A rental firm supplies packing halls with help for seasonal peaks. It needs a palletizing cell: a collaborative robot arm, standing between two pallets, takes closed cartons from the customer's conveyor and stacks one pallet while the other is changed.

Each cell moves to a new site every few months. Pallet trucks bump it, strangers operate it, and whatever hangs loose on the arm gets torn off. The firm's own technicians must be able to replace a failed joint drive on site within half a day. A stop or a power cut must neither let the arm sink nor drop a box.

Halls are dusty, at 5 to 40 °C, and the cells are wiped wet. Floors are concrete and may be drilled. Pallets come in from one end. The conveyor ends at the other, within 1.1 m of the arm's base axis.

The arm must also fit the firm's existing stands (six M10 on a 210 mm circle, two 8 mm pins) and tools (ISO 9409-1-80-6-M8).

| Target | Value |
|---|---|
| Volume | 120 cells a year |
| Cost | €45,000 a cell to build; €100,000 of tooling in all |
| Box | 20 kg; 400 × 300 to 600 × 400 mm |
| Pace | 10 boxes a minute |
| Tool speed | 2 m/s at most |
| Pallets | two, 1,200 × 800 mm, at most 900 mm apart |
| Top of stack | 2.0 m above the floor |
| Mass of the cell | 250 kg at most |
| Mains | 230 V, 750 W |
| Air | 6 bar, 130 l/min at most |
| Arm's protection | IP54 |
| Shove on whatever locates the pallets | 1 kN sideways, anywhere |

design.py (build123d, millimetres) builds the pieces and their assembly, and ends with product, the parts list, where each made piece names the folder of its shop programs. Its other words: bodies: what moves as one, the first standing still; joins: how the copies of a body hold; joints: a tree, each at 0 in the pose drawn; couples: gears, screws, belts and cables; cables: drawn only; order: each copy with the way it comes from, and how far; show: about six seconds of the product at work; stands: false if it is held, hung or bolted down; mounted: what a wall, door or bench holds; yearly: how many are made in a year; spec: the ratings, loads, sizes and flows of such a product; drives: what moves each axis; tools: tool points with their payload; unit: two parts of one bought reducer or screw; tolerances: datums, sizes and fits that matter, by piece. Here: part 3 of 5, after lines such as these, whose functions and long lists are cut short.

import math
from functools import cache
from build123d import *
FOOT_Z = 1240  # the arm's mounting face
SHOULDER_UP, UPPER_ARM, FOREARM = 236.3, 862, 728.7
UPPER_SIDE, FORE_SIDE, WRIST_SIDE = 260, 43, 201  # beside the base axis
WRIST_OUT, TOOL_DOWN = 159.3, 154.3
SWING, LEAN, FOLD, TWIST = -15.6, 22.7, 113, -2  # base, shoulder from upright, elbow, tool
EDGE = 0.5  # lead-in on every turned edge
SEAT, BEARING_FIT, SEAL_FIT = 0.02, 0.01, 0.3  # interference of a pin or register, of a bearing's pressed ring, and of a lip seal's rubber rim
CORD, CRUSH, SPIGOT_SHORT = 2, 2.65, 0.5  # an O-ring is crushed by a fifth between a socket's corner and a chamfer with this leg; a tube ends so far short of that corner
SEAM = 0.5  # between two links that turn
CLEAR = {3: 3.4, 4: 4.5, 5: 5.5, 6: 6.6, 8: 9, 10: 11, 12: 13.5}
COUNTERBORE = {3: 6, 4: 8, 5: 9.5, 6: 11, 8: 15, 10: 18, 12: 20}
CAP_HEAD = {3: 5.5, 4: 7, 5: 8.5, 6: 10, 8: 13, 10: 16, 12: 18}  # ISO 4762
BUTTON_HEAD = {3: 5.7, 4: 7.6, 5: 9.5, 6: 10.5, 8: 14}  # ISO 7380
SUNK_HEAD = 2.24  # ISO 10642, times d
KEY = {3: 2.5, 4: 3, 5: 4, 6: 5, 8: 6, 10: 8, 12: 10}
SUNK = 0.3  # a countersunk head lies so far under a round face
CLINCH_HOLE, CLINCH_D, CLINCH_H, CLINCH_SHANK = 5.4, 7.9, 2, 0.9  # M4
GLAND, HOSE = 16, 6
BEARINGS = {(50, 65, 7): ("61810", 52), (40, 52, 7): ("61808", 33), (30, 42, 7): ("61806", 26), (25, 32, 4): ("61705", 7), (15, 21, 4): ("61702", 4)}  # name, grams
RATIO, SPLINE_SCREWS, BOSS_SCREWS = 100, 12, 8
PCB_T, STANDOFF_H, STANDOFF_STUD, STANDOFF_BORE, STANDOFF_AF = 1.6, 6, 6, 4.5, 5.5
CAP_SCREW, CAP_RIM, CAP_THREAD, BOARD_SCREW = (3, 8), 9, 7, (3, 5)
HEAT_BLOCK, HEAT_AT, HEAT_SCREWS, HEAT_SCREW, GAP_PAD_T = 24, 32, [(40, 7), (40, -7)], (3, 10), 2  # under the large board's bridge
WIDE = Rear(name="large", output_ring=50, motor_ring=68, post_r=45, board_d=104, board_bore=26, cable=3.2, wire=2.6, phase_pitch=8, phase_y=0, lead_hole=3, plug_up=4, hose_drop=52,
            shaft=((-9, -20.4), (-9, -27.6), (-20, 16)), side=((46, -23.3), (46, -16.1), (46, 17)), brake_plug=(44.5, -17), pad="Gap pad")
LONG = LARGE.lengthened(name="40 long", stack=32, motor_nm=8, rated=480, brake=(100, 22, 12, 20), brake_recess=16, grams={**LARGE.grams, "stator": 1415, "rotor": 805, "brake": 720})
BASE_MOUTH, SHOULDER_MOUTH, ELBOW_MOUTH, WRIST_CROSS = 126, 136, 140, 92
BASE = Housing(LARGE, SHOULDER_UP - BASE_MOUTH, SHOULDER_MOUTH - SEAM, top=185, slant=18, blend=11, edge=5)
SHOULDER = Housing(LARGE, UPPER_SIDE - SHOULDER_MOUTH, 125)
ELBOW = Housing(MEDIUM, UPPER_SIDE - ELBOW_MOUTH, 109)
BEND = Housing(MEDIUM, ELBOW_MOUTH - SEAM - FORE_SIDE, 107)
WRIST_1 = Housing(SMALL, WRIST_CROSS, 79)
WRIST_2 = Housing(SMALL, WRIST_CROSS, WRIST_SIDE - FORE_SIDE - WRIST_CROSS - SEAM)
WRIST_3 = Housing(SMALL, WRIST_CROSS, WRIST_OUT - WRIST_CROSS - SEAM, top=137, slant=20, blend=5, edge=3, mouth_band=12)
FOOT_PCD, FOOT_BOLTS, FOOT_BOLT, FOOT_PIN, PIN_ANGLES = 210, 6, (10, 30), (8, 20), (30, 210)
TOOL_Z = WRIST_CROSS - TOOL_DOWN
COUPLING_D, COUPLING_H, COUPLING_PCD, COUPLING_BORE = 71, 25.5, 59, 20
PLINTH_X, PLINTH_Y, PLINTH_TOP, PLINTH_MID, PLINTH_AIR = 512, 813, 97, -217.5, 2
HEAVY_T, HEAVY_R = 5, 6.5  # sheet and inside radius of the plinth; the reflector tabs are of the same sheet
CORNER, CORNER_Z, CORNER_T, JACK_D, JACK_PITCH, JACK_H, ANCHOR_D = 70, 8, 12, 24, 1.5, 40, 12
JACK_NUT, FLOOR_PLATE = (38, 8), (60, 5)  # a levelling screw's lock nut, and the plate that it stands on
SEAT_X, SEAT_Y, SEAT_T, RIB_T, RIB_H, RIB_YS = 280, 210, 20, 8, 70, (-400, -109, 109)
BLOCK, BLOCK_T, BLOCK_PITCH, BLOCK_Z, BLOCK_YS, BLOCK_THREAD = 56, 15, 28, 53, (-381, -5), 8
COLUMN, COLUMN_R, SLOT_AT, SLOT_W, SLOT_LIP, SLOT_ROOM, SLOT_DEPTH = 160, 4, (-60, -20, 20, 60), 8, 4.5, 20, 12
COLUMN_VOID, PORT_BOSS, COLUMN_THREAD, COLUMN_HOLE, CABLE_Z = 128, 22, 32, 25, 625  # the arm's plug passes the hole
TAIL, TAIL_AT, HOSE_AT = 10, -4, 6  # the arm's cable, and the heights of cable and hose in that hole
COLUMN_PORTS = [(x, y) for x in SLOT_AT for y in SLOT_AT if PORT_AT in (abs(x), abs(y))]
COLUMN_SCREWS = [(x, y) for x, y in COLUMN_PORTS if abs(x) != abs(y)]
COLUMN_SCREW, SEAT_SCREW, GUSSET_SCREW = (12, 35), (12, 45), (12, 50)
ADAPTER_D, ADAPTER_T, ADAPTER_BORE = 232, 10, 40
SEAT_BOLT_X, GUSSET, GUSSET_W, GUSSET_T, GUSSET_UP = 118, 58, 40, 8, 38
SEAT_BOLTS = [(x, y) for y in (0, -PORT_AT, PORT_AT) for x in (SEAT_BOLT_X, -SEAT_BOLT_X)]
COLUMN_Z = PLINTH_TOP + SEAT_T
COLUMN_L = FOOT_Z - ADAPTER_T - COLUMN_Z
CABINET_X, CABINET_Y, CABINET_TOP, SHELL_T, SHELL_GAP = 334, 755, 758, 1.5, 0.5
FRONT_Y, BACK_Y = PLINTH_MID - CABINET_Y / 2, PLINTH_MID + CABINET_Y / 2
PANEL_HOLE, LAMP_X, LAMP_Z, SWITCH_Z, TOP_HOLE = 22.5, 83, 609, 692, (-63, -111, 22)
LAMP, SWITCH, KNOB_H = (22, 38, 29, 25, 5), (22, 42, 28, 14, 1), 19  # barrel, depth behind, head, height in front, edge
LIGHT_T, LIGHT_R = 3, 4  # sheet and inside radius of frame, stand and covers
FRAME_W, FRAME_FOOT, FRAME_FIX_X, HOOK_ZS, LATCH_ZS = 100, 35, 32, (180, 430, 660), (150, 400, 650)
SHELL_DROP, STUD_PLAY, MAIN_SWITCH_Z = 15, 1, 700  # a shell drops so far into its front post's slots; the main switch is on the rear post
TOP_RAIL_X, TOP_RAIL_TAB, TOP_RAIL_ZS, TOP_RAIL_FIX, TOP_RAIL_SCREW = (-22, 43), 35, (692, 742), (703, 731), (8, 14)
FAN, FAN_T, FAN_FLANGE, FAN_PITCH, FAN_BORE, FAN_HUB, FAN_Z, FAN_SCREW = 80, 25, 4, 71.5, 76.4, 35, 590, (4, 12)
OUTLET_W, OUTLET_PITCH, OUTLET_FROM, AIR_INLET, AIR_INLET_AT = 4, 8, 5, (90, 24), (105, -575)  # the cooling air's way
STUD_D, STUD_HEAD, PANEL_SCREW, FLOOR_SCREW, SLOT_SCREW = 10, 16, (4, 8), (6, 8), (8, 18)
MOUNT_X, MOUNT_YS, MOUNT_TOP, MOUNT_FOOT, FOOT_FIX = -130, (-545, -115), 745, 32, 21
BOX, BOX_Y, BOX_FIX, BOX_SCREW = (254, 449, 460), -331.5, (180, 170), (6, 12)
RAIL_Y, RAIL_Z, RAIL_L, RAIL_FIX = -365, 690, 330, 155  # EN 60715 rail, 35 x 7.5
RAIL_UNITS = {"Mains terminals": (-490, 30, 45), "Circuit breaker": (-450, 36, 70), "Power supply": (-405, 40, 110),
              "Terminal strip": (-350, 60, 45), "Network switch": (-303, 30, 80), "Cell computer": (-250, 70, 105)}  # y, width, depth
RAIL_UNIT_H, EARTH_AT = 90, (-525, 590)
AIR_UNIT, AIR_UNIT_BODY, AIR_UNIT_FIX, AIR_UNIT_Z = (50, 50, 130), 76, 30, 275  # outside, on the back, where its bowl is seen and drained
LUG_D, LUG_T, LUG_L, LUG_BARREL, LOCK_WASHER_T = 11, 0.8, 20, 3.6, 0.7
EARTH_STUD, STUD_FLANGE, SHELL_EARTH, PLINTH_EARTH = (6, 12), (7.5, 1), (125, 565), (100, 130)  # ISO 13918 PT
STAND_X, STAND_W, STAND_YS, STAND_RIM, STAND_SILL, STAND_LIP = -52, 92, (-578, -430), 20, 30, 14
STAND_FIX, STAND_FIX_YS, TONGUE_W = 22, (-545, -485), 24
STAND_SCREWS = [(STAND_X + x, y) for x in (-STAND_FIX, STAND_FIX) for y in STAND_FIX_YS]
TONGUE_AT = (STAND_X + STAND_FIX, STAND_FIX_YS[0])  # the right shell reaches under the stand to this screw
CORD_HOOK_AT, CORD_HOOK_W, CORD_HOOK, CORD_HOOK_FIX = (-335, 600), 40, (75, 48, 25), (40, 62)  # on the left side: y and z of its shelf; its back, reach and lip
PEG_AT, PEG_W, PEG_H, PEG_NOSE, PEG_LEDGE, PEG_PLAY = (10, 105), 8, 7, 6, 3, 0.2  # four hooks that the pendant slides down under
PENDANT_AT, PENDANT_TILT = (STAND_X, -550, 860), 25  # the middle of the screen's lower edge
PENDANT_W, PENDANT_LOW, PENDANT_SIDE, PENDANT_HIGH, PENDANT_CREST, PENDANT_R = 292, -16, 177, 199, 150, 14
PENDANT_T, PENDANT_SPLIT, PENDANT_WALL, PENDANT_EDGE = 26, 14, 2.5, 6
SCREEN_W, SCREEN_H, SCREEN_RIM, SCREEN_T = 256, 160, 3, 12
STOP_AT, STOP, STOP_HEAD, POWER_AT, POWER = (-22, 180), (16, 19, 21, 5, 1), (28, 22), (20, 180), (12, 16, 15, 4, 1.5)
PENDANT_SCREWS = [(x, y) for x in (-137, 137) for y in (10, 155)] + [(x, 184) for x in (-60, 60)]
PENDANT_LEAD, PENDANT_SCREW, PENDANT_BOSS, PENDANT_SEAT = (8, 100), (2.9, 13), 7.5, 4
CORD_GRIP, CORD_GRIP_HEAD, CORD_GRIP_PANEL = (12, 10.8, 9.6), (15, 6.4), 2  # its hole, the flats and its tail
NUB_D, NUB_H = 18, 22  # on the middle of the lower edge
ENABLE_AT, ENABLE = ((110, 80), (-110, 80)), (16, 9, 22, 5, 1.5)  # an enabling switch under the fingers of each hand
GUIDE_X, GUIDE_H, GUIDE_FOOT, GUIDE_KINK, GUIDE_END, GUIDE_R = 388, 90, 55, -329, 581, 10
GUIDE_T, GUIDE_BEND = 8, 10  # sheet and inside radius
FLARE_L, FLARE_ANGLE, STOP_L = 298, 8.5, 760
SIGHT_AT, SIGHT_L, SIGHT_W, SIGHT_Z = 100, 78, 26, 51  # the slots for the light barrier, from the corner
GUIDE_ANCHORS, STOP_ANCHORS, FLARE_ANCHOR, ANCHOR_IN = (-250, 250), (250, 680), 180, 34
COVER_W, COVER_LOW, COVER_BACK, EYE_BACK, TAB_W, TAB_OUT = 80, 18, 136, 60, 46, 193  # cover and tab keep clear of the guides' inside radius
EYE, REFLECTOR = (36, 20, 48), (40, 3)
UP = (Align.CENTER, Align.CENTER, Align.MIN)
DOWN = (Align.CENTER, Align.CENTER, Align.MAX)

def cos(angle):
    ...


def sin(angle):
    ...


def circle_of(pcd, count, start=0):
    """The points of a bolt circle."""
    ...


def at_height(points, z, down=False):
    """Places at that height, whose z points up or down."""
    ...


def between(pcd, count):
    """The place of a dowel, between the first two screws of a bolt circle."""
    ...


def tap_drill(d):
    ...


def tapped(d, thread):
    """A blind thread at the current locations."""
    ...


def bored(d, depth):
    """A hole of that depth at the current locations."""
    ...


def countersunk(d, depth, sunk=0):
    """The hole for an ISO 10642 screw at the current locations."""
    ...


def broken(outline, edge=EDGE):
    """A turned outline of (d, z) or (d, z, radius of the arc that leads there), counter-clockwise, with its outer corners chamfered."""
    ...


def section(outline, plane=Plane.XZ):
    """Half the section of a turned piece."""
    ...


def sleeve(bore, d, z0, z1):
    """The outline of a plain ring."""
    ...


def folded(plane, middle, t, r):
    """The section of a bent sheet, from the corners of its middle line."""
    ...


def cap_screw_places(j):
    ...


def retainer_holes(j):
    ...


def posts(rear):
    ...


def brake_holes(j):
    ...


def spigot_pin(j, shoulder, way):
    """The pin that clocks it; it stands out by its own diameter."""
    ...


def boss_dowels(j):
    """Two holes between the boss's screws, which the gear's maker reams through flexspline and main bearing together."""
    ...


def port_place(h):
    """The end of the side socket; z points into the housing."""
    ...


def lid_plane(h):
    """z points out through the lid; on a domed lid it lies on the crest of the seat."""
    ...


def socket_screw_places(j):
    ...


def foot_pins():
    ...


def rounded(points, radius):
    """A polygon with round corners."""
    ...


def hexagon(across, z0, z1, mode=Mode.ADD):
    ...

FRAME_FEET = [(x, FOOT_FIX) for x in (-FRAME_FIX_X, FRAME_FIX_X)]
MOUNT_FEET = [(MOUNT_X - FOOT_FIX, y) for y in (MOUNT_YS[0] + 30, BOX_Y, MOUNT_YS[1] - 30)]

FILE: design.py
BLOCK_HOLES, BLOCK_DEPTH = circle_of(BLOCK_PITCH * math.sqrt(2), 4, 45), 9


@cache
def make_guide_block():
    with BuildPart() as block:
        with BuildSketch():
            RectangleRounded(BLOCK, BLOCK, 3)
        extrude(amount=BLOCK_T)
        with Locations(*at_height(BLOCK_HOLES, BLOCK_T)):
            tapped(BLOCK_THREAD, BLOCK_DEPTH)
    return block.part


@cache
def make_levelling_screw():
    with BuildPart() as screw:
        Cylinder(JACK_D / 2, JACK_H - 10, align=UP)
        hexagon(JACK_D, JACK_H - 10, JACK_H)
        Cylinder(CLEAR[ANCHOR_D] / 2, JACK_H, align=UP, mode=Mode.SUBTRACT)
    return screw.part


@cache
def make_jack_nut():
    """Round, with slots for a tube spanner that passes the plinth's hole."""
    with BuildPart() as nut:
        revolve(section(broken(sleeve(JACK_D, JACK_NUT[0], 0, JACK_NUT[1]))), Axis.Z)
        with PolarLocations(JACK_NUT[0] / 2, 4):
            Box(5, 5, JACK_NUT[1], align=UP, mode=Mode.SUBTRACT)
    return nut.part


@cache
def make_anchor(grip):
    """A concrete screw, drawn down to the floor."""
    with BuildPart() as anchor:
        Cylinder(ANCHOR_D / 2, grip, align=DOWN)
        Cylinder(ANCHOR_D, 2, align=UP)
        hexagon(1.5 * ANCHOR_D, 2, 10)
    return anchor.part


def column_section():
    """Four slots for M8 nuts on each side, and a screw port behind each."""
    face, lip, floor = COLUMN / 2, COLUMN / 2 - SLOT_LIP, COLUMN / 2 - SLOT_DEPTH
    side = [(face + 1, SLOT_W / 2 + 2), (face - 1, SLOT_W / 2), (lip, SLOT_W / 2), (lip, SLOT_ROOM / 2), (lip - 3, SLOT_ROOM / 2), (floor, SLOT_ROOM / 4)]
    with BuildSketch(mode=Mode.PRIVATE) as profile:
        RectangleRounded(COLUMN, COLUMN, COLUMN_R)
        with Locations(*(Rot(0, 0, turn) * Pos(0, y) for turn in range(0, 360, 90) for y in SLOT_AT)):
            Polygon(*side, *((x, -y) for x, y in side[::-1]), align=None, mode=Mode.SUBTRACT)
        with BuildSketch(mode=Mode.PRIVATE) as void:
            Rectangle(COLUMN_VOID, COLUMN_VOID)
            with Locations(*COLUMN_PORTS):
                Circle(PORT_BOSS / 2, mode=Mode.SUBTRACT)
        add(void.sketch, mode=Mode.SUBTRACT)
        with Locations(*COLUMN_PORTS):
            Circle(tap_drill(COLUMN_SCREW[0]) / 2, mode=Mode.SUBTRACT)
    return profile.sketch


COLUMN_INLET, COLUMN_WALL = Pos(0, -COLUMN / 2, CABLE_Z - COLUMN_Z) * Rot(90, 0, 0), (COLUMN - COLUMN_VOID) / 2


@cache
def make_column():
    with BuildPart() as column:
        extrude(column_section(), COLUMN_L)
        with Locations(*at_height(COLUMN_SCREWS, COLUMN_L), *at_height(COLUMN_SCREWS, 0, down=True)):
            bored(COLUMN_SCREW[0], COLUMN_THREAD)  # tapped
        with Locations(COLUMN_INLET):
            bored(COLUMN_HOLE, 2 * COLUMN_WALL)
    return column.part


@cache
def make_split_bush():
    """Opened round the arm's cable and hose, and pushed into the column."""
    with BuildPart() as bush:
        revolve(section([(0, -COLUMN_WALL), (COLUMN_HOLE - 1, -COLUMN_WALL), (COLUMN_HOLE + 0.2, 2 - COLUMN_WALL), (COLUMN_HOLE + 0.2, 0), (COLUMN_HOLE + 5, 0), (COLUMN_HOLE + 4, 2), (0, 2)]), Axis.Z)
        for d, y in ((TAIL, TAIL_AT), (HOSE, HOSE_AT)):
            with Locations((0, y, 2)):
                bored(d, COLUMN_WALL + 2)
                Box(0.2, COLUMN_HOLE, COLUMN_WALL + 2, align=(Align.CENTER, Align.MIN if y > 0 else Align.MAX, Align.MAX), mode=Mode.SUBTRACT)
    return bush.part


COLUMN_SEAT = COLUMN_SCREW[0] + 1


@cache
def make_column_foot():
    with BuildPart() as foot:
        with BuildSketch():
            RectangleRounded(SEAT_X, SEAT_Y, 10)
        extrude(amount=SEAT_T)
        with Locations(*at_height(SEAT_BOLTS + COLUMN_SCREWS, SEAT_T)):
            bored(CLEAR[COLUMN_SCREW[0]], SEAT_T)
        with Locations(*at_height(COLUMN_SCREWS, 0, down=True)):
            bored(COUNTERBORE[COLUMN_SCREW[0]], COLUMN_SEAT)
    return foot.part


@cache
def make_arm_adapter():
    """z = 0 is the arm's mounting face."""
    with BuildPart() as adapter:
        Cylinder(ADAPTER_D / 2, ADAPTER_T, align=DOWN)
        bored(ADAPTER_BORE, ADAPTER_T)
        with Locations(*COLUMN_SCREWS):
            countersunk(COLUMN_SCREW[0], ADAPTER_T, SUNK)
        with Locations(*circle_of(FOOT_PCD, FOOT_BOLTS)):
            bored(FOOT_BOLT[0], ADAPTER_T)  # tapped through
        with Locations(*foot_pins()):
            bored(FOOT_PIN[0] - SEAT, ADAPTER_T)
    return adapter.part

@cache
def make_gusset():
    """The column's face is x = 0."""
    with BuildPart() as gusset:
        with BuildSketch(Plane.XZ):
            Polygon((0, 0), (GUSSET, 0), (GUSSET, GUSSET_T), (GUSSET_T, GUSSET), (0, GUSSET), align=None)
        extrude(amount=GUSSET_W / 2, both=True)
        with Locations((GUSSET_T, 0, GUSSET_T)):
            Box(GUSSET, GUSSET_W - GUSSET_T, GUSSET, align=(Align.MIN, Align.CENTER, Align.MIN), mode=Mode.SUBTRACT)
        with Locations((SEAT_BOLT_X - COLUMN / 2, 0, GUSSET_T)):
            bored(CLEAR[GUSSET_SCREW[0]], GUSSET_T)
        with Locations(Pos(GUSSET_T, 0, GUSSET_UP) * Rot(0, 90, 0)):
            bored(CLEAR[SLOT_SCREW[0]], GUSSET_T)
    return gusset.part


@cache
def make_slot_nut():
    """For slot 8; it bears on z = 0, and the slot runs along x."""
    side = [(3.9, 1.2), (3.9, 0), (6.75, 0), (6.75, -4), (4.35, -6.4)]
    with BuildPart() as nut:
        with BuildSketch(Plane.YZ):
            Polygon(*side, *((-x, y) for x, y in side[::-1]), align=None)
        extrude(amount=11, both=True)
        Cylinder(SLOT_SCREW[0] / 2, 20, mode=Mode.SUBTRACT)
    return nut.part


# ================================================================ cabinet
def on_front(x, z):
    """A place on the cabinet's front, whose z points out."""
    return Pos(x, FRONT_Y, z) * Rot(90, 0, 0)


def on_back(x, z):
    return Pos(x, BACK_Y, z) * Rot(-90, 0, 0)


@cache
def shell_blank():
    """The half on +x: a side, with front, back and top folded from it."""
    t, seam, side, bend = SHELL_T, SHELL_GAP / 2, (CABINET_X - SHELL_T) / 2, 2 * SHELL_T
    reach, ends, top = CABINET_X / 2 - bend - t - seam, (FRONT_Y + t / 2, BACK_Y - t / 2), CABINET_TOP - t / 2
    with BuildPart(mode=Mode.PRIVATE) as shell:
        extrude(folded(Plane.XY.offset(PLINTH_TOP), [(seam, ends[0]), (side, ends[0]), (side, ends[1]), (seam, ends[1])], t, t), CABINET_TOP - bend - PLINTH_TOP, dir=(0, 0, 1))
        extrude(folded(Plane.XZ.offset(-PLINTH_MID), [(side, PLINTH_TOP), (side, top), (seam, top)], t, t), CABINET_Y / 2 - bend, both=True)
        with Locations((seam + reach / 2, PLINTH_MID, top)):
            Box(reach, CABINET_Y, t)
        with Locations(*at_height([(seam + reach / 2, y) for y in ends], CABINET_TOP - t - 0.2)):
            Box(reach, t, bend, align=DOWN)
        with Locations((0, 0, top)):
            Box(COLUMN + 3, COLUMN + 3, t, mode=Mode.SUBTRACT)
        with Locations(on_front(LAMP_X, LAMP_Z)):
            bored(PANEL_HOLE, t)
        with Locations(*(on_back(FRAME_FIX_X, z) for z in LATCH_ZS)):
            bored(CLEAR[PANEL_SCREW[0]], t)
        with BuildSketch(Plane.XZ.offset(-BACK_Y)):  # the fan blows out here
            for z in range(-4 * OUTLET_PITCH, 5 * OUTLET_PITCH, OUTLET_PITCH):
                length = round(math.sqrt(FAN_BORE ** 2 / 4 - z ** 2)) - OUTLET_FROM
                with Locations((OUTLET_FROM + length / 2, FAN_Z + z)):
                    SlotOverall(length, OUTLET_W)
            with Locations((0, AIR_UNIT_Z - SHELL_DROP / 2)):
                Rectangle(AIR_UNIT[1] + 2, AIR_UNIT_BODY + SHELL_DROP + 2)
            with Locations((0, MAIN_SWITCH_Z - SHELL_DROP / 2)):
                SlotCenterToCenter(SHELL_DROP, SWITCH[2] + 2, rotation=90)
        extrude(amount=t, mode=Mode.SUBTRACT)
    return shell.part


def tongue_plan(grow=0):
    """In the plane of the cabinet's top, from the seam to the stand's screw."""
    x, y = TONGUE_AT
    with BuildSketch(mode=Mode.PRIVATE) as plan:
        with Locations((x / 2, y)):
            RectangleRounded(TONGUE_W - x + 2 * grow, TONGUE_W + 2 * grow, 3 + grow)
    return Pos(0, 0, CABINET_TOP - SHELL_T) * plan.sketch


def on_left(y, z):
    """A place on the cabinet's left side, whose z points out."""
    return Pos(-CABINET_X / 2, y, z) * Rot(0, -90, 0)


CORD_HOOK_HOLES = [on_left(CORD_HOOK_AT[0], CORD_HOOK_AT[1] + up) for up in CORD_HOOK_FIX]


@cache
def make_right_shell():
    with BuildPart() as shell:
        add(shell_blank())
        extrude(tongue_plan(), SHELL_T)
        with Locations((*TONGUE_AT, CABINET_TOP)):
            bored(CLEAR[PANEL_SCREW[0]], SHELL_T)
        with Locations(on_front(LAMP_X, SWITCH_Z)):
            bored(PANEL_HOLE, SHELL_T)
    return shell.part


@cache
def make_left_shell():
    with BuildPart() as shell:
        add(mirror(shell_blank(), Plane.YZ, mode=Mode.PRIVATE))
        for x, y, d in (TOP_HOLE, *((x, y, CLEAR[PANEL_SCREW[0]]) for x, y in STAND_SCREWS)):
            with Locations((x, y, CABINET_TOP)):
                bored(d, SHELL_T)
        extrude(tongue_plan(SHELL_GAP), SHELL_T, mode=Mode.SUBTRACT)
        with Locations(*CORD_HOOK_HOLES):
            bored(CLINCH_HOLE, SHELL_T)
    return shell.part


@cache
def make_cord_hook():
    """Takes the pendant's coiled cord."""
    (y, z), (back, reach, lip), side, shelf = CORD_HOOK_AT, CORD_HOOK, -(CABINET_X + LIGHT_T) / 2, CORD_HOOK_AT[1] - LIGHT_T / 2
    with BuildPart() as hanger:
        extrude(folded(Plane.XZ.offset(-y), [(side, z + back), (side, shelf), (side - reach, shelf), (side - reach, z + lip)], LIGHT_T, LIGHT_R), CORD_HOOK_W / 2, both=True)
        with Locations(*(spot * Pos(0, 0, LIGHT_T) for spot in CORD_HOOK_HOLES)):
            bored(CLEAR[PANEL_SCREW[0]], LIGHT_T)
    return hanger.part


@cache
def post_blank():
    """Stands behind an upright seam."""
    low, high, face = PLINTH_TOP + LIGHT_T / 2, CABINET_TOP - SHELL_T - LIGHT_T / 2, LIGHT_T / 2
    with BuildPart(mode=Mode.PRIVATE) as post:
        extrude(folded(Plane.YZ, [(FRAME_FOOT, low), (face, low), (face, high), (FRAME_FOOT, high)], LIGHT_T, LIGHT_R), FRAME_W / 2, both=True)
        with Locations(*at_height(FRAME_FEET, PLINTH_TOP + LIGHT_T)):
            bored(CLEAR[FLOOR_SCREW[0]], LIGHT_T)
    return post.part


def on_post(x, z):
    return Pos(x, 0, z) * Rot(90, 0, 0)


FAN_HOLES, TOP_RAIL_HOLES = circle_of(FAN_PITCH * math.sqrt(2), 4, 45), [(SLOT_AT[2], z) for z in TOP_RAIL_FIX]
LATCHES = [on_post(side * FRAME_FIX_X, z) for side in (1, -1) for z in LATCH_ZS]
FAN_SCREWS, TOP_RAIL_SCREWS = [on_post(x, FAN_Z + z) for x, z in FAN_HOLES], [on_post(*spot) for spot in TOP_RAIL_HOLES]
AIR_UNIT_HOLES = [on_post(0, AIR_UNIT_Z + side * AIR_UNIT_FIX) for side in (1, -1)]


@cache
def make_front_post():
    """The shells' studs slide into its slots and drop behind a tooth; the screws of the pendant's stand then keep both shells down."""
    with BuildPart() as post:
        add(post_blank())
        with BuildSketch(Plane.XZ):
            with Locations(*((side * FRAME_W / 2, z + SHELL_DROP) for side in (1, -1) for z in HOOK_ZS)):
                SlotCenterToCenter(FRAME_W - 2 * FRAME_FIX_X, STUD_D + STUD_PLAY)
            with Locations(*((side * FRAME_FIX_X, z + SHELL_DROP / 2) for side in (1, -1) for z in HOOK_ZS)):
                SlotCenterToCenter(SHELL_DROP, STUD_D + STUD_PLAY, rotation=90)
        extrude(amount=-LIGHT_T, mode=Mode.SUBTRACT)
        with Locations(*TOP_RAIL_SCREWS):
            countersunk(PANEL_SCREW[0], LIGHT_T, SUNK)
    return post.part


@cache
def make_rear_post():
    """Takes the shells' screws, and carries the main switch, the fan and the air unit."""
    with BuildPart() as post:
        add(post_blank())
        with Locations(*LATCHES):
            bored(PANEL_SCREW[0], LIGHT_T)  # tapped through
        with Locations(on_post(0, FAN_Z)):
            bored(FAN_BORE, LIGHT_T)
        with Locations(on_post(0, MAIN_SWITCH_Z)):
            bored(PANEL_HOLE, LIGHT_T)
        with Locations(*AIR_UNIT_HOLES):
            bored(CLEAR[PANEL_SCREW[0]], LIGHT_T)
        with Locations(*FAN_SCREWS):
            countersunk(FAN_SCREW[0], LIGHT_T, SUNK)
    return post.part


TOP_RAIL_YS = (FRONT_Y + SHELL_T + LIGHT_T, -COLUMN / 2)
TOP_RAIL_THREADS = [Pos(x, TOP_RAIL_YS[0], z) * Rot(90, 0, 0) for x, z in TOP_RAIL_HOLES] + at_height(STAND_SCREWS, CABINET_TOP - SHELL_T)
TOP_RAIL_BOLTS = [Plane((x, TOP_RAIL_YS[1] - LIGHT_T, z), x_dir=(0, 0, 1), z_dir=(0, -1, 0)).location for x, z in TOP_RAIL_HOLES]


@cache
def make_top_rail():
    """From the front post to the column, under the seam in the top. The pendant's stand is screwed to its ear, through both shells."""
    (low, high), web, tab, top = TOP_RAIL_ZS, TOP_RAIL_X[1] - LIGHT_T / 2, TOP_RAIL_X[1] - TOP_RAIL_TAB, CABINET_TOP - SHELL_T - LIGHT_T / 2
    front, back = TOP_RAIL_YS[0] + LIGHT_T / 2, TOP_RAIL_YS[1] - LIGHT_T / 2
    start, end = TOP_RAIL_YS[0] + FRAME_FOOT, TOP_RAIL_YS[1] - LIGHT_T - LIGHT_R - 3
    with BuildPart() as rail:
        extrude(folded(Plane.XY.offset(low), [(tab, front), (web, front), (web, back), (tab, back)], LIGHT_T, LIGHT_R), high - low, dir=(0, 0, 1))
        extrude(folded(Plane.XZ.offset(-start), [(web, low), (web, top), (TOP_RAIL_X[0], top)], LIGHT_T, LIGHT_R), end - start, dir=(0, 1, 0))
        with Locations((TOP_RAIL_X[0], start, top)):
            Box(TOP_RAIL_X[0] - STAND_X + STAND_FIX + TONGUE_W / 2, STAND_FIX_YS[1] + TONGUE_W / 2 - start, LIGHT_T, align=(Align.MAX, Align.MIN, Align.CENTER))
        with Locations(*TOP_RAIL_THREADS):
            bored(PANEL_SCREW[0], LIGHT_T)  # tapped through
        with Locations(*TOP_RAIL_BOLTS):
            bored(CLEAR[TOP_RAIL_SCREW[0]], LIGHT_T)
    return rail.part


@cache
def make_fan_frame():
    """It blows toward -z."""
    with BuildPart() as fan:
        with BuildSketch(Plane.XY, Plane.XY.offset(FAN_T - FAN_FLANGE)):
            RectangleRounded(FAN, FAN, 3.5)
        extrude(amount=FAN_FLANGE)
        Cylinder(FAN / 2 - 0.2, FAN_T, align=UP)
        with Locations((0, 0, FAN_T)):
            bored(FAN_BORE, FAN_T)
        with Locations(*at_height(FAN_HOLES, FAN_T)):
            bored(4.3, FAN_T)
        Cylinder(FAN_HUB / 2, 3, align=UP)
        for turn in (0, 90):
            Box(FAN_BORE + 1, 4, 3, rotation=(0, 0, turn), align=UP)
    return fan.part


@cache
def make_fan_rotor():
    # It turns on the frame's bearings; it is drawn fast to the frame and with flat blades
    with BuildPart() as rotor:
        with Locations((0, 0, 3)):
            Cylinder(FAN_HUB / 2, FAN_T - 3.5, align=UP)
        with Locations((0, 0, FAN_T / 2 + 1.5)):
            with PolarLocations((FAN_HUB + FAN_BORE) / 4 - 3, 7):
                Box((FAN_BORE - FAN_HUB) / 2 + 1, FAN_T - 3, 1.2, rotation=(45, 0, 0))
    return rotor.part


@cache
def make_earth_stud():
    with BuildPart() as stud:
        Cylinder(EARTH_STUD[0] / 2, EARTH_STUD[1], align=UP)
        Cylinder(STUD_FLANGE[0] / 2, STUD_FLANGE[1], align=UP)
    return stud.part


@cache
def make_hook_stud():
    with BuildPart() as stud:
        revolve(section([(0, 0), (STUD_D, 0), (STUD_D, LIGHT_T + 0.2), (STUD_HEAD, LIGHT_T + 0.2), (STUD_HEAD, LIGHT_T + 2), (0, LIGHT_T + 2)]), Axis.Z)
    return stud.part


def on_mount(y, z, back=False):
    """A place on the mounting plate's face or back, whose z points away from it."""
    return Plane((MOUNT_X - LIGHT_T * back, y, z), x_dir=(0, 1, 0), z_dir=(-1 if back else 1, 0, 0)).location


BOX_Z = PLINTH_TOP + BOX[2] / 2
BOX_HOLES = [(sy * BOX_FIX[0], sz * BOX_FIX[1]) for sy in (1, -1) for sz in (1, -1)]
BOX_SCREWS = [on_mount(BOX_Y + y, BOX_Z + z, back=True) for y, z in BOX_HOLES]
RAIL_SCREWS = [on_mount(RAIL_Y + side * RAIL_FIX, RAIL_Z) for side in (1, -1)]


@cache
def make_mounting_plate():
    face, low = MOUNT_X - LIGHT_T / 2, PLINTH_TOP + LIGHT_T / 2
    with BuildPart() as plate:
        extrude(folded(Plane.XZ.offset(-MOUNT_YS[0]), [(MOUNT_X - MOUNT_FOOT, low), (face, low), (face, MOUNT_TOP)], LIGHT_T, LIGHT_R), MOUNT_YS[1] - MOUNT_YS[0], dir=(0, 1, 0))
        with Locations(*at_height(MOUNT_FEET, PLINTH_TOP + LIGHT_T), *BOX_SCREWS, on_mount(*EARTH_AT)):
            bored(CLEAR[FLOOR_SCREW[0]], LIGHT_T)
        with Locations(*RAIL_SCREWS):
            bored(PANEL_SCREW[0], LIGHT_T)  # tapped through
    return plate.part


@cache
def make_control_box():
    """Its back lies on z = 0; a door, and a grille in each end."""
    depth, width, height = BOX
    with BuildPart() as box:
        with BuildSketch():
            RectangleRounded(width, height, 8)
        extrude(amount=depth - 20)
        with BuildSketch(Plane.XY.offset(depth - 20)):
            RectangleRounded(width - 6, height - 6, 8)
        extrude(amount=20)
        with Locations(*((side * width / 2, y, depth / 2) for side in (1, -1) for y in range(-150, -50, 20))):
            Box(6, 8, 100, mode=Mode.SUBTRACT)
        with Locations(*at_height(BOX_HOLES, 0, down=True)):
            bored(BOX_SCREW[0], BOX_SCREW[1])
    return box.part


@cache
def make_rail():
    side = [(12.5, 1), (12.5, 7.5), (17.5, 7.5), (17.5, 6.5), (13.5, 6.5), (13.5, 0)]
    with BuildPart() as rail:
        with BuildSketch(Plane.YZ):
            Polygon(*side, *((-x, y) for x, y in side[::-1]), align=None)
        extrude(amount=RAIL_L / 2, both=True)
        with Locations((RAIL_FIX, 0, 1), (-RAIL_FIX, 0, 1)):
            bored(CLEAR[PANEL_SCREW[0]], 1)
    return rail.part


@cache
def make_lock_washer():
    with BuildPart() as washer:
        Cylinder(LUG_D / 2, LOCK_WASHER_T, align=UP)
        Cylinder(CLEAR[EARTH_STUD[0]] / 2, LOCK_WASHER_T, align=UP, mode=Mode.SUBTRACT)
        with PolarLocations(LUG_D / 2, 10):
            Box(2, 0.5, LOCK_WASHER_T, align=UP, mode=Mode.SUBTRACT)
    return washer.part


@cache
def make_earth_lug():
    with BuildPart() as lug:
        with BuildSketch():
            Circle(LUG_D / 2)
            Rectangle(LUG_BARREL, LUG_L, align=(Align.CENTER, Align.MIN))
            Circle(CLEAR[EARTH_STUD[0]] / 2, mode=Mode.SUBTRACT)
        extrude(amount=LUG_T)
        with Locations((0, LUG_L, LUG_BARREL / 2 + 0.2)):
            Cylinder(LUG_BARREL / 2 + 0.2, LUG_L / 2, rotation=(90, 0, 0), align=UP)
    return lug.part


@cache
def make_rail_unit(name):
    """A case with terminal steps, whose clip grips the rail's lips."""
    _, width, depth = RAIL_UNITS[name]
    side = [(17.5, 7.5), (17.5, 6.5), (15.5, 6.5), (15.5, 4), (RAIL_UNIT_H / 2, 4), (RAIL_UNIT_H / 2, 0.7 * depth), (0.28 * RAIL_UNIT_H, 0.7 * depth), (0.28 * RAIL_UNIT_H, depth)]
    with BuildPart() as unit:
        with BuildSketch(Plane.YZ):
            Polygon(*side, *((-x, y) for x, y in side[::-1]), align=None)
        extrude(amount=width / 2, both=True)
    return unit.part


@cache
def make_air_unit():
    """Filter bowl below, regulator knob above; its back lies on z = 0."""
    depth, width, height = AIR_UNIT
    with BuildPart() as unit:
        Box(width, AIR_UNIT_BODY, depth, align=UP)
        with Locations(Pos(0, 0, depth / 2) * Rot(90, 0, 0)):
            Cylinder(0.4 * width, height)
        with Locations(*at_height([(0, AIR_UNIT_FIX), (0, -AIR_UNIT_FIX)], 0, down=True)):
            bored(PANEL_SCREW[0], PANEL_SCREW[1])
    return unit.part


@cache
def make_panel_unit(barrel, behind, head, proud, edge):
    """A lamp, switch or button for a round hole; the panel's face is z = 0."""
    with BuildPart() as unit:
        Cylinder(head / 2, proud, align=UP)
        fillet(unit.edges().sort_by(Axis.Z)[-1], edge)
        Cylinder(barrel / 2, behind, align=DOWN)
    return unit.part


@cache
def make_panel_nut(barrel):
    with BuildPart() as nut:
        Cylinder(0.65 * barrel, 4, align=DOWN)
        bored(barrel, 4)
        with PolarLocations(0.65 * barrel + 0.5, 8):
            bored(2.5, 4)
    return nut.part


@cache
def make_switch_knob():
    with BuildPart() as knob:
        with Locations((0, 0, SWITCH[3])):
            Cylinder(SWITCH[2] / 2 - 1, KNOB_H, align=UP)
        fillet(knob.edges().sort_by(Axis.Z)[-1], 4)
        with Locations(*((side * SWITCH[2] / 2, 0, SWITCH[3] + KNOB_H) for side in (1, -1))):
            Box(SWITCH[2] - 16, SWITCH[2], KNOB_H / 2, align=DOWN, mode=Mode.SUBTRACT)
    return knob.part


@cache
def make_stop_head():
    with BuildPart() as head:
        revolve(section([(0, STOP[3]), (STOP[0], STOP[3]), (STOP[0], STOP[3] + 4), (STOP_HEAD[0], STOP[3] + 4), (STOP_HEAD[0], STOP_HEAD[1] - 4), (STOP_HEAD[0] - 8, STOP_HEAD[1], 4.5), (0, STOP_HEAD[1])]), Axis.Z)
    return head.part


@cache
def make_grommet(hole, bore, panel):
    with BuildPart() as grommet:
        revolve(section([(bore, -panel - 1.5), (hole, -panel - 1.5), (hole + 2, -panel), (hole, -panel), (hole, 0), (hole + 4, 0), (hole + 3, 1.5), (bore, 1.5)]), Axis.Z)
    return grommet.part


@cache
def make_gland():
    with BuildPart() as gland:
        revolve(section([(9, -8), (GLAND, -8), (GLAND, 0), (15.2, 0), (15.2, 5.5), (21.2, 5.5), (21.2, 19), (15.2, 25), (9, 25)]), Axis.Z)
        hexagon(19, 0, 3.5)
        Cylinder(4.5, 10, mode=Mode.SUBTRACT)
    return gland.part


# ================================================================ pendant; z = 0 is its face, and y runs up the screen
PENDANT = Pos(PENDANT_AT) * Rot(PENDANT_TILT, 0, 0)
PEGS = [(side * (STAND_W - LIGHT_T) / 2, y) for side in (1, -1) for y in PEG_AT]


def pendant_plan(inset=0):
    side = [(PENDANT_W / 2, PENDANT_LOW), (PENDANT_W / 2, PENDANT_SIDE), (PENDANT_CREST / 2, PENDANT_HIGH)]
    with BuildSketch(mode=Mode.PRIVATE) as plan:
        add(rounded(side + [(-x, y) for x, y in side[::-1]], PENDANT_R))
        if inset:
            offset(amount=-inset)
    return plan.sketch


@cache
def pendant_body(wall=0):
    with BuildPart(mode=Mode.PRIVATE) as body:
        extrude(Pos(0, 0, -wall) * pendant_plan(wall), PENDANT_T - 2 * wall, dir=(0, 0, -1))
        fillet(body.edges().filter_by(Plane.XY), PENDANT_EDGE - wall)
    return body.part


@cache
def make_pendant_front():
    with BuildPart() as front:
        add(pendant_body())
        add(pendant_body(PENDANT_WALL), mode=Mode.SUBTRACT)
        split(bisect_by=Plane.XY.offset(-PENDANT_SPLIT), keep=Keep.TOP)
        with Locations(*at_height(PENDANT_SCREWS, -PENDANT_SPLIT, down=True)):
            Cylinder(PENDANT_BOSS / 2, PENDANT_SPLIT - 1, align=DOWN)
            bored(0.8 * PENDANT_SCREW[0], PENDANT_SCREW[1] - PENDANT_SEAT + 2)
        with Locations((0, SCREEN_H / 2)):
            Box(SCREEN_W + 0.4, SCREEN_H + 0.4, PENDANT_WALL, align=DOWN, mode=Mode.SUBTRACT)
        for spot, d in ((STOP_AT, STOP[0]), (POWER_AT, POWER[0])):
            with Locations(spot):
                bored(d + 0.2, PENDANT_WALL)
    return front.part


@cache
def make_pendant_back():
    """Four posts press the screen into the front; each has a window for a hook of the stand, and a ledge that slides under its nose."""
    floor = -PENDANT_T
    with BuildPart() as back:
        add(pendant_body())
        add(pendant_body(PENDANT_WALL), mode=Mode.SUBTRACT)
        split(bisect_by=Plane.XY.offset(-PENDANT_SPLIT), keep=Keep.BOTTOM)
        for inset, z in ((PENDANT_WALL - 1, -2), (PENDANT_WALL + 0.25, 0)):  # the lip that centres the front
            extrude(Pos(0, 0, z - PENDANT_SPLIT) * (pendant_plan(inset) - pendant_plan(PENDANT_WALL + 1.5)), 2, dir=(0, 0, 1))
        with Locations(*at_height(PEGS, floor)):
            Box(LIGHT_T + 6, PEG_W + 2 * PEG_NOSE + 6, PENDANT_T - SCREEN_T, align=UP)
            with Locations((0, -PEG_NOSE / 2)):
                Box(LIGHT_T + 1, PEG_W + PEG_NOSE + 1, PEG_LEDGE, align=UP, mode=Mode.SUBTRACT)
            with Locations((0, 0, PEG_LEDGE)):
                Box(LIGHT_T + 1, PEG_W + 2 * PEG_NOSE + 1, PEG_H + 0.5 - PEG_LEDGE, align=UP, mode=Mode.SUBTRACT)
        with Locations(*at_height(ENABLE_AT, floor, down=True)):
            bored(ENABLE[0] + 0.2, PENDANT_WALL)
        with Locations(*at_height(PENDANT_SCREWS, floor, down=True)):
            Cylinder(PENDANT_BOSS / 2 + 0.5, PENDANT_T - PENDANT_SPLIT, align=DOWN)
            bored(CLEAR[3], PENDANT_T - PENDANT_SPLIT)
            bored(COUNTERBORE[3], PENDANT_T - PENDANT_SPLIT - PENDANT_SEAT)
        with Locations((0, PENDANT_LOW, -PENDANT_SPLIT)):
            Cone(NUB_D / 4, NUB_D / 2, NUB_H, align=DOWN)
        with Locations((*PENDANT_LEAD, floor + PENDANT_WALL)):
            bored(CORD_GRIP_HEAD[0], PENDANT_WALL - CORD_GRIP_PANEL)
        with BuildSketch(Plane.XY.offset(floor)):
            with Locations(PENDANT_LEAD):
                Circle(CORD_GRIP[0] / 2)
                Rectangle(*CORD_GRIP[:2], mode=Mode.INTERSECT)
        extrude(amount=PENDANT_WALL, mode=Mode.SUBTRACT)
    return back.part


@cache
def make_cord_grip():
    """Its two halves close round the cord, and snap into a hole with two flats."""
    (hole, flats, tail), (head, high), panel = CORD_GRIP, CORD_GRIP_HEAD, CORD_GRIP_PANEL + 0.1
    with BuildPart() as grip:
        revolve(section([(6, -tail), (hole - 1.8, -tail), (hole + 1, -panel), (hole - 0.2, -panel), (hole - 0.2, 0), (6, 0)]), Axis.Z)
        Box(2 * hole, flats - 0.2, 2 * tail, mode=Mode.INTERSECT)
        revolve(section(broken(sleeve(6, head, 0, high))), Axis.Z)
        Box(2 * hole, 0.3, tail, align=DOWN, mode=Mode.SUBTRACT)
    return grip.part


@cache
def make_screen():
    with BuildPart() as screen:
        with Locations((0, SCREEN_H / 2)):
            Box(SCREEN_W, SCREEN_H, SCREEN_T, align=DOWN)
            with Locations((0, 0, -PENDANT_WALL)):
                Box(SCREEN_W + 2 * SCREEN_RIM, SCREEN_H + 2 * SCREEN_RIM, SCREEN_T - PENDANT_WALL, align=DOWN)
    return screen.part


def cheek_top(y):
    """The height of the pendant's back."""
    return PENDANT_AT[2] + ((y - PENDANT_AT[1]) * sin(PENDANT_TILT) - PENDANT_T) / cos(PENDANT_TILT)


@cache
def make_stand_half(left):
    """A U this deep doesn't pass the brake's punch, so it is parted along its floor."""
    (near, far), half, floor = STAND_YS, (STAND_W - LIGHT_T) / 2, CABINET_TOP + LIGHT_T / 2
    high, window, sill = cheek_top(far) + 2 * PEG_H, (near + STAND_RIM, far - STAND_RIM), CABINET_TOP + STAND_SILL
    tilted = Pos(PENDANT_AT[1:]) * Rot(0, 0, PENDANT_TILT)
    with BuildPart() as stand:
        extrude(folded(Plane.XZ.offset(-near), [(STAND_X - half, high), (STAND_X - half, floor), (STAND_X + half, floor), (STAND_X + half, high)], LIGHT_T, LIGHT_R), far - near, dir=(0, 1, 0))
        with BuildSketch(Plane.YZ.offset(STAND_X)):
            heel, lip = (tuple((tilted * Pos(PENDANT_LOW - EDGE, z - PENDANT_T)).position)[:2] for z in (0, STAND_LIP))
            Polygon((near, CABINET_TOP), (far, CABINET_TOP), (far, cheek_top(far)), heel, lip, (near, lip[1]), align=None)
            with Locations(*(tilted * Pos(y, -PENDANT_T) for y in PEG_AT)):
                RectangleRounded(PEG_W, 2 * PEG_H, 1)
                with Locations((PEG_NOSE / 2, (PEG_H + PEG_LEDGE + PEG_PLAY) / 2)):
                    RectangleRounded(PEG_W + PEG_NOSE, PEG_H - PEG_LEDGE - PEG_PLAY, 1)
            add(rounded([(window[0], sill), (window[1], sill), *((y, cheek_top(y) - STAND_RIM / 2) for y in window[::-1])], 4), mode=Mode.SUBTRACT)
        extrude(amount=STAND_W, both=True, mode=Mode.INTERSECT)
        with Locations(*at_height(STAND_SCREWS, CABINET_TOP + LIGHT_T)):
            bored(CLEAR[PANEL_SCREW[0]], LIGHT_T)
        split(bisect_by=Plane.YZ.offset(STAND_X + (-1 if left else 1) * SHELL_GAP / 2), keep=Keep.BOTTOM if left else Keep.TOP)
    return stand.part


# ================================================================ pallet guides; a left one is the mirror of a right one
def guide_angle(length, round_end, sight=None, anchors=()):
    """An angle along +x, with the pallet's side on y = 0 and its foot toward +y."""
    with BuildPart(mode=Mode.PRIVATE) as angle:
        extrude(folded(Plane.YZ, [(GUIDE_FOOT, GUIDE_T / 2), (GUIDE_T / 2, GUIDE_T / 2), (GUIDE_T / 2, GUIDE_H)], GUIDE_T, GUIDE_BEND), length, dir=(1, 0, 0))
        if round_end:
            fillet(angle.edges().filter_by(Axis.Y).group_by(Axis.Z)[-1].sort_by(Axis.X)[round_end], GUIDE_R)
        if sight:
            with BuildSketch(Plane.XZ):
                with Locations((sight, SIGHT_Z)):
                    SlotOverall(SIGHT_L, SIGHT_W)
            extrude(amount=-GUIDE_T, mode=Mode.SUBTRACT)
        for x in anchors:
            with Locations((x, ANCHOR_IN, GUIDE_T)):
                bored(CLEAR[ANCHOR_D], GUIDE_T)
    return angle.part


def handed(part, left):
    with BuildPart() as piece:
        add(mirror(part, Plane.YZ, mode=Mode.PRIVATE) if left else part)
    return piece.part


@cache
def make_side_guide(left):
    return handed(guide_angle(GUIDE_END + GUIDE_T - GUIDE_KINK, 0, GUIDE_END - SIGHT_AT - GUIDE_KINK, [y - GUIDE_KINK for y in GUIDE_ANCHORS]), left)


@cache
def make_end_stop(left):
    return handed(guide_angle(STOP_L, -1, SIGHT_AT, STOP_ANCHORS), left)


@cache
def make_lead_in(left):
    """The flared start of a side guide; it runs toward -x, and its foot is cut back at the kink."""
    bend = GUIDE_T + GUIDE_BEND
    with BuildPart(mode=Mode.PRIVATE) as flare:
        add(mirror(guide_angle(FLARE_L, -1, anchors=[FLARE_ANCHOR]), Plane.YZ, mode=Mode.PRIVATE))
        with Locations((0, 0, bend + GUIDE_T)):
            Box(2 * GUIDE_FOOT * sin(FLARE_ANGLE) + 2, 2 * GUIDE_FOOT, bend + GUIDE_T, align=DOWN, mode=Mode.SUBTRACT)
    return handed(flare.part, left)


@cache
def make_sensor_cover(left):
    """A channel along the light's path, +x, which meets the side guide's back at 45 degrees."""
    half, top, flat, face = COVER_W / 2, GUIDE_H - LIGHT_T / 2, COVER_W / 2 - LIGHT_T - LIGHT_R, -GUIDE_T / cos(45)
    leg = half - LIGHT_T / 2
    with BuildPart(mode=Mode.PRIVATE) as cover:
        extrude(folded(Plane.YZ.offset(-COVER_BACK), [(-leg, COVER_LOW), (-leg, top), (leg, top), (leg, COVER_LOW)], LIGHT_T, LIGHT_R), COVER_BACK + half, dir=(1, 0, 0))
        with BuildSketch():
            Polygon((face - half, -half), (half, -half), (half, half), (face + flat - LIGHT_T, half), (face + flat - LIGHT_T, flat - LIGHT_T), (face - flat + LIGHT_T, LIGHT_T - flat), (face - half, LIGHT_T - flat), align=None)
        extrude(amount=GUIDE_H, mode=Mode.SUBTRACT)
        with Locations((-EYE_BACK, 0, GUIDE_H)):
            bored(CLEAR[FLOOR_SCREW[0]], LIGHT_T)
    return handed(cover.part, left)


@cache
def make_reflector_tab():
    with BuildPart() as tab:
        with BuildSketch(Plane.YZ):
            Rectangle(TAB_W, GUIDE_H - GUIDE_T, align=(Align.CENTER, Align.MIN))
        extrude(amount=HEAVY_T / 2, both=True)
    return tab.part


@cache
def make_reflector():
    with BuildPart() as reflector:
        Cylinder(REFLECTOR[0] / 2, REFLECTOR[1], align=UP)
    return reflector.part


@cache
def make_light_barrier():
    """Hangs under z = 0 and looks along +x."""
    with BuildPart() as eye:
        Box(*EYE, align=DOWN)
        with Locations(Pos(EYE[0] / 2, 0, SIGHT_Z + LIGHT_T - GUIDE_H) * Rot(0, 90, 0)):
            Cylinder(8, 3, align=UP)
        bored(FLOOR_SCREW[0], FLOOR_SCREW[1])
    return eye.part


# ================================================================ standard parts
@cache
def make_cap_screw(d, length):
    with BuildPart() as screw:
        Cylinder(CAP_HEAD[d] / 2, d, align=UP)
        Cylinder(d / 2, length, align=DOWN)
        hexagon(KEY[d], d / 2, d, Mode.SUBTRACT)
    return screw.part


@cache
def make_button_screw(d, length):
    head, high = BUTTON_HEAD[d], 0.55 * d
    with BuildPart() as screw:
        revolve(section([(0, -length), (d, -length), (d, 0), (head, 0), (head, 0.15 * high), (0.8 * d, high, 0.55 * head), (0, high)]), Axis.Z)
        hexagon(0.625 * d, high / 3, high, Mode.SUBTRACT)
    return screw.part


@cache
def make_countersunk_screw(d, length):
    with BuildPart() as screw:
        revolve(section([(0, -length), (d, -length), (d, (1 - SUNK_HEAD) * d / 2), (SUNK_HEAD * d, 0), (0, 0)]), Axis.Z)
        hexagon(0.625 * d, -0.4 * d, 0, Mode.SUBTRACT)
    return screw.part


@cache
def make_tapping_screw(d, length):
    with BuildPart() as screw:
        revolve(section([(0, -length), (d, -length), (d, 0), (5.5, 0), (5.5, 1.4), (3, 2.4), (0, 2.4)]), Axis.Z)
    return screw.part


@cache
def make_set_screw(d, length):
    with BuildPart() as screw:
        Cylinder(d / 2, length, align=DOWN)
        chamfer(screw.edges().sort_by(Axis.Z)[0], 0.12 * d)
        hexagon(d / 2, -0.6 * d, 0, Mode.SUBTRACT)
    return screw.part


@cache
def make_dowel(d, length):
    with BuildPart() as pin:
        Cylinder(d / 2, length, align=UP)
        chamfer(pin.edges().filter_by(GeomType.CIRCLE), d / 12)
    return pin.part


@cache
def make_nut(d, across, high, with_ring=0):
    with BuildPart() as nut:
        hexagon(across, 0, high)
        if with_ring:
            Cylinder(across / 2 - 0.2, with_ring, align=UP)
        Cylinder(d / 2, 2 * d, align=UP, mode=Mode.SUBTRACT)
    return nut.part


@cache
def make_washer(bore, d, t):
    with BuildPart() as washer:
        revolve(section(sleeve(bore, d, 0, t)), Axis.Z)
    return washer.part


@cache
def make_clinch_nut():
    with BuildPart() as nut:
        revolve(section([(4, -CLINCH_SHANK), (CLINCH_HOLE, -CLINCH_SHANK), (CLINCH_HOLE, 0), (CLINCH_D, 0), (CLINCH_D, CLINCH_H), (4, CLINCH_H)]), Axis.Z)
    return nut.part


@cache
def make_standoff():
    with BuildPart() as standoff:
        hexagon(STANDOFF_AF, 0, STANDOFF_H)
        Cylinder(BOARD_SCREW[0] / 2, STANDOFF_STUD, align=DOWN)
        with Locations((0, 0, STANDOFF_H)):
            bored(BOARD_SCREW[0], STANDOFF_BORE)
    return standoff.part


# ================================================================ where each copy sits, on which link, and in which order it goes in
places, bodies, joins, pieces = {}, {"base": []}, [], {}
X, Y, Z = Vector(1, 0, 0), Vector(0, 1, 0), Vector(0, 0, 1)


def xyz(vector):
    return [round(value, 4) for value in vector]


def point(place, *local):
    return xyz((place * Pos(*local)).position)


def way(place, local=Z):
    return (place * Pos(local)).position - place.position


def frame(origin, x, z):
    return Plane(origin, x_dir=x, z_dir=z).location


def put(name, body, *spots):
    """Notes copies of a piece on a link, and gives their names."""
    known = places.setdefault(name, [])
    copies = [f"{name}-{len(known) + k + 1}" for k in range(len(spots))]
    known += spots
    bodies.setdefault(body, []).extend(copies)
    return copies


def join(copies, to, kind):
    joins.extend([copy, to[0], kind] for copy in copies)
    return copies


def step(copies, direction=None, travel=0):
    return [{"put": copies, "from": xyz(direction), "travel": round(travel)} if direction else {"put": copies}]


def group(name, steps, direction, travel):
    """Built on the bench, then put in as one."""
    return [{"group": name, "steps": steps}, *step([f"@{name}"], direction, travel)]


def each(copies, spots, travel):
    """Puts each copy in along its own axis; those that lie parallel go in together."""
    lots = {}
    for copy, spot in zip(copies, spots):
        lots.setdefault(tuple(xyz(way(spot))), []).append(copy)
    return [move for direction, lot in lots.items() for move in step(lot, Vector(direction), travel)]


SCREW_KINDS = {"Cap": "ISO4762 M", "Button": "ISO7380 M", "Countersunk": "ISO10642 M", "Set": "ISO4026 M", "Tapping": "TAPPING "}

def screws(kind, size, body, place, spots, locked=False, well=0):
    """All that ride on the arm get thread lock, which also seals those that are tapped through. well: how deep they lie."""
    name = f"{kind} screw {'' if kind == 'Tapping' else 'M'}{size[0]}x{size[1]}{' with thread lock' if locked or body != 'base' else ''}"
    spots = [place * spot * Pos(0, 0, -SUNK * (kind == "Countersunk")) for spot in spots]
    pieces[name] = {"bought": f"{SCREW_KINDS[kind]}{size[0]}x{size[1]}"}
    return each(put(name, body, *spots), spots, size[1] + 2 + well)


# ---------------------------------------------------------------- the arm's chain
OUTWARD, SIDEWAYS = Vector(cos(SWING), sin(SWING), 0), Vector(sin(SWING), -cos(SWING), 0)
UPPER_WAY, FORE_WAY = (OUTWARD * sin(angle) + Z * cos(angle) for angle in (LEAN, LEAN + FOLD))
SHOULDER_AT = Z * (FOOT_Z + SHOULDER_UP)
ELBOW_AT = SHOULDER_AT + UPPER_WAY * UPPER_ARM
WRIST_AT = ELBOW_AT + FORE_WAY * FOREARM
HAND_AT = WRIST_AT + SIDEWAYS * WRIST_SIDE + OUTWARD * WRIST_OUT


class Joint:
    """A drive in its housing. turned: the x of the link that its output drives; angle: where it stands in this pose."""

    def __init__(self, name, housing, origin, x, z, turned, on, moves, angle, speed, rides=False, size=None):
        self.name, self.housing, self.size, self.on, self.moves, self.angle, self.speed, self.rides = name, housing, size or housing.size, on, moves, angle, speed, rides
        self.place, self.output, self.axis = frame(origin, x, z), frame(origin, turned, z), z
        self.case, self.driven, self.rotor = *((moves, on) if rides else (on, moves)), f"{name} rotor"
        self.port, self.title = self.place * port_place(housing), name.capitalize()
        self.shell = put(f"{self.title} housing", self.case, self.place)


J1 = Joint("base", BASE, Z * (FOOT_Z + BASE_MOUTH), SIDEWAYS, Z, SIDEWAYS, "base", "turret", SWING, 120, rides=True)
J2 = Joint("shoulder", SHOULDER, SHOULDER_AT + SIDEWAYS * SHOULDER_MOUTH, UPPER_WAY, SIDEWAYS, Z, "turret", "upper arm", 90 - LEAN, 120, rides=True, size=LONG)
J3 = Joint("elbow", ELBOW, ELBOW_AT + SIDEWAYS * ELBOW_MOUTH, -UPPER_WAY, SIDEWAYS, FORE_WAY, "upper arm", "forearm", -FOLD, 150)
J4 = Joint("wrist 1", WRIST_1, WRIST_AT + SIDEWAYS * (FORE_SIDE + WRIST_CROSS), -FORE_WAY, -SIDEWAYS, -OUTWARD, "forearm", "wrist link 1", -LEAN - FOLD, 210)
J5 = Joint("wrist 2", WRIST_2, WRIST_AT + SIDEWAYS * WRIST_SIDE + OUTWARD * WRIST_CROSS, -SIDEWAYS, -OUTWARD, Z, "wrist link 1", "wrist link 2", -90, 210)
J6 = Joint("wrist 3", WRIST_3, HAND_AT - Z * WRIST_CROSS, -OUTWARD, Z, -OUTWARD.rotate(Axis.Z, TWIST), "wrist link 2", "tool", TWIST, 210)
JOINTS = (J1, J2, J3, J4, J5, J6)
FOOT_AT, BEND_AT, OUT_OF = Pos(0, 0, FOOT_Z), frame(ELBOW_AT + SIDEWAYS * (ELBOW_MOUTH - SEAM), FORE_WAY, -SIDEWAYS), Rot(180, 0, 0)
BEND_PORT, TOOL = BEND_AT * port_place(BEND), J6.output
COUPLING = TOOL * Pos(0, 0, TOOL_Z)
GRIPPER = COUPLING * Pos(0, 0, -COUPLING_H) * Rot(0, 0, 180)


def bearing(sizes, place, inner_body, outer_body):
    name = f"Bearing {BEARINGS[sizes][0]}"
    return put(f"{name} inner ring", inner_body, place), put(f"{name} outer ring", outer_body, place)


def dowel(size, body, spot, out, into):
    """Pressed in along the spot's z, until so much stands out."""
    name = "Dowel {}x{}".format(*size)
    pieces[name] = {"bought": "ISO2338 {}x{}".format(*size)}
    return step(join(put(name, body, spot * Pos(0, 0, out - size[1])), into, "press"), way(spot), size[1] + 2)


def seam_pin(j, body, place, shoulder, along, into):
    return dowel(j.seam_pin, body, place * spigot_pin(j, shoulder, along), j.seam_pin[0], into)


def drive(joint):
    """The steps that build one joint: rotor, motor, gear, output, encoders and board as a cartridge, which is then pushed into the housing.
    Each ball bearing has one pressed ring, which goes on by itself. The carrier is warmed to 80 C to take the front bearing and the circular spline; the other rings slide into place.
    The cap screws of gear and main bearing are class 12.9."""
    j, rear, at, out, back, front = joint.size, joint.size.rear, joint.place, joint.output, joint.axis, -joint.axis
    case, driven, rotor, far = joint.case, joint.driven, joint.rotor, joint.size.z_board + 20

    def sized(name, body, place=at):
        return put(f"{name} {j.plain.name}", body, place)

    def own(name, body, place=at):
        """A piece whose length follows motor and brake."""
        return put(f"{name} {j.name}", body, place)

    longer = Pos(0, 0, j.z_back - j.plain.z_back)
    shaft, carrier, cap, tube = own("Rotor shaft", rotor), sized("Stator carrier", case), own("End cap", case), own("Output tube", driven, out)
    first, second = (bearing(j.rotor_bearing, at * Pos(0, 0, z), rotor, case) for z in (j.z_front, j.z_rear))
    third = bearing(j.tube_bearing, at * Pos(0, 0, j.z_shaft - j.tube_bearing[2]), driven, rotor)
    join(first[0] + second[0] + third[1], shaft, "press")
    spline, inner = sized("Circular spline", case), sized("Main bearing inner ring", driven, out)
    join(first[1] + spline, carrier, "press")
    joint.stator, joint.magnets = join(own("Stator", case), carrier, "glue"), join(own("Rotor", rotor), shaft, "glue")
    joint.generator, joint.flexspline = join(sized("Wave generator", rotor), shaft, "press"), sized("Flexspline", driven, out)
    rotor_steps = (step(shaft) + step(sum(third, []), back, 30) + step(joint.magnets, back, 80)
                   + step(sized("Bearing retainer", case, at * Pos(0, 0, j.z_web)), front, 40) + step(sum(first, []), front, 40)
                   + step(own("Brake", case) + own("Brake disc", rotor), back, 45) + step(sum(second, []), back, 30))
    output_steps = (step(sized("Main bearing outer ring", case) + inner) + step(joint.flexspline, back, 60)
                    + [move for spot in at_height(boss_dowels(j), j.z_case) for move in dowel(j.dowel, driven, out * spot, j.boss_dowel_out, inner)] + step(tube, back, 90)
                    + screws("Cap", j.boss_screw, driven, out, at_height(circle_of(j.boss_pcd, BOSS_SCREWS), j.z_clamp), locked=True)
                    + step(join(own("Wire sleeve", driven, out), tube, "snap"), front, far))
    heads, top, block, cooling = at * Pos(0, 0, j.z_head), at * Pos(0, 0, j.z_board + PCB_T), cap, []
    if rear is WIDE:
        block = put("Heat block", case, heads)
        cooling = step(block, back, 20) + screws("Countersunk", HEAT_SCREW, case, heads, at_height(HEAT_SCREWS, STANDOFF_H))
    board, liner = put(f"Drive board {rear.name}", case, at * Pos(0, 0, j.z_board)), put(f"Cable liner {rear.name}", case, top)
    joint.union = join(put("Rotary elbow", case, top), liner, "snap")
    cartridge = (step(carrier) + step(joint.stator, back, 85) + group(f"{joint.name} rotor set", rotor_steps, back, far)
                 + screws("Countersunk", j.retainer_screw, case, at, at_height(retainer_holes(j), j.z_retainer_screw - SUNK, down=True))
                 + step(sized("Wave spring", case, at * longer), back, 20) + step(cap, back, 40)
                 + screws("Countersunk", j.brake_screw, case, at, at_height(brake_holes(j), j.z_head))
                 + screws("Countersunk", CAP_SCREW, case, at, cap_screw_places(j)) + step(joint.generator, front, 30)
                 + step(spline, front, 30) + step(join(sized("Gear case", case), spline, "press"), front, 60)
                 + screws("Cap", j.spline_screw, case, at, at_height(circle_of(j.spline_pcd, SPLINE_SCREWS), j.z_spline_screw, down=True))
                 + group(f"{joint.name} output set", output_steps, front, far)
                 + step(join(sized("Motor encoder ring", rotor, at * longer), shaft, "glue"), back, 30) + step(join(sized("Output encoder ring", driven, out * longer), tube, "glue"), back, 30)
                 + step(put(f"Motor read head {rear.name}", case, heads) + put(f"Output read head {rear.name}", case, heads * Rot(0, 0, 180)), back, 30)
                 + cooling + step(join(put(rear.pad, case, heads), block, "glue"), back, 20)
                 + step(put("Standoff", case, *(at * spot for spot in at_height(posts(rear), j.z_head + PCB_T))), back, 15) + step(board, back, 30)
                 + screws("Button", BOARD_SCREW, case, top, at_height(posts(rear), 0))
                 + step(join(liner, board, "glue"), back, 20) + step(joint.union, back, 25))
    flange = put("Tool body", driven, out) if joint is J6 else sized("Output flange", driven, out)
    flange_steps = (step(flange) + dowel(j.dowel, driven, out * at_height(between(j.out_pcd, j.out_screws), j.z_bearing)[0], j.out_dowel_out, flange)
                    + ([] if joint is J6 else seam_pin(j, driven, out, -SEAM, -1, flange)))
    return (step(joint.shell) + dowel(j.dowel, case, at * at_height(between(j.case_pcd, j.case_screws), j.z_seat, down=True)[0], j.case_dowel_out, joint.shell)
            + group(f"{joint.name} cartridge", cartridge, front, far)
            + screws("Cap", j.case_screw, case, at, at_height(circle_of(j.case_pcd, j.case_screws), j.z_case_screw, down=True))
            + step(join(sized("Lip seal", case), joint.shell, "press"), front, 20) + group(f"{joint.name} flange", flange_steps, front, 30)
            + screws("Cap", j.out_screw, driven, out, at_height(circle_of(j.out_pcd, j.out_screws), j.z_plate, down=True), locked=True))


def band(name, body, place, on):
    return [{"put": join(put(name, body, place), on, "press"), "in_place": "opened"}]


def ring_middle(j):
    """The middle diameter of the O-ring in a socket's corner."""
    return j.spigot - 2 * CRUSH * (1 - cos(45))


def o_ring(j, socket, body, direction):
    return step(put(f"Seam O-ring {j.name}", body, socket * Pos(0, 0, j.socket - (j.spigot - ring_middle(j)) / 2)), direction, 25)


def seam(j, socket, body, on, coming, name=None):
    """Lays in the O-ring, lets the next piece come, screws the spigot into its socket, and stretches the band over the heads."""
    return (o_ring(j, socket, body, Vector(coming[-1]["from"])) + coming
            + screws("Countersunk", j.seam_screw, body, socket, socket_screw_places(j)) + band(name or f"Band {j.name}", body, socket, on))


def lid(joint):
    seat, kind = joint.place * lid_plane(joint.housing).location, f"{'Flat' if joint.housing.top else 'Domed'} lid {joint.size.plain.name}"
    return step(put(f"{kind} gasket", joint.case, seat), way(seat), 20) + step(join(put(kind, joint.case, seat), joint.shell, "snap"), way(seat), 40)
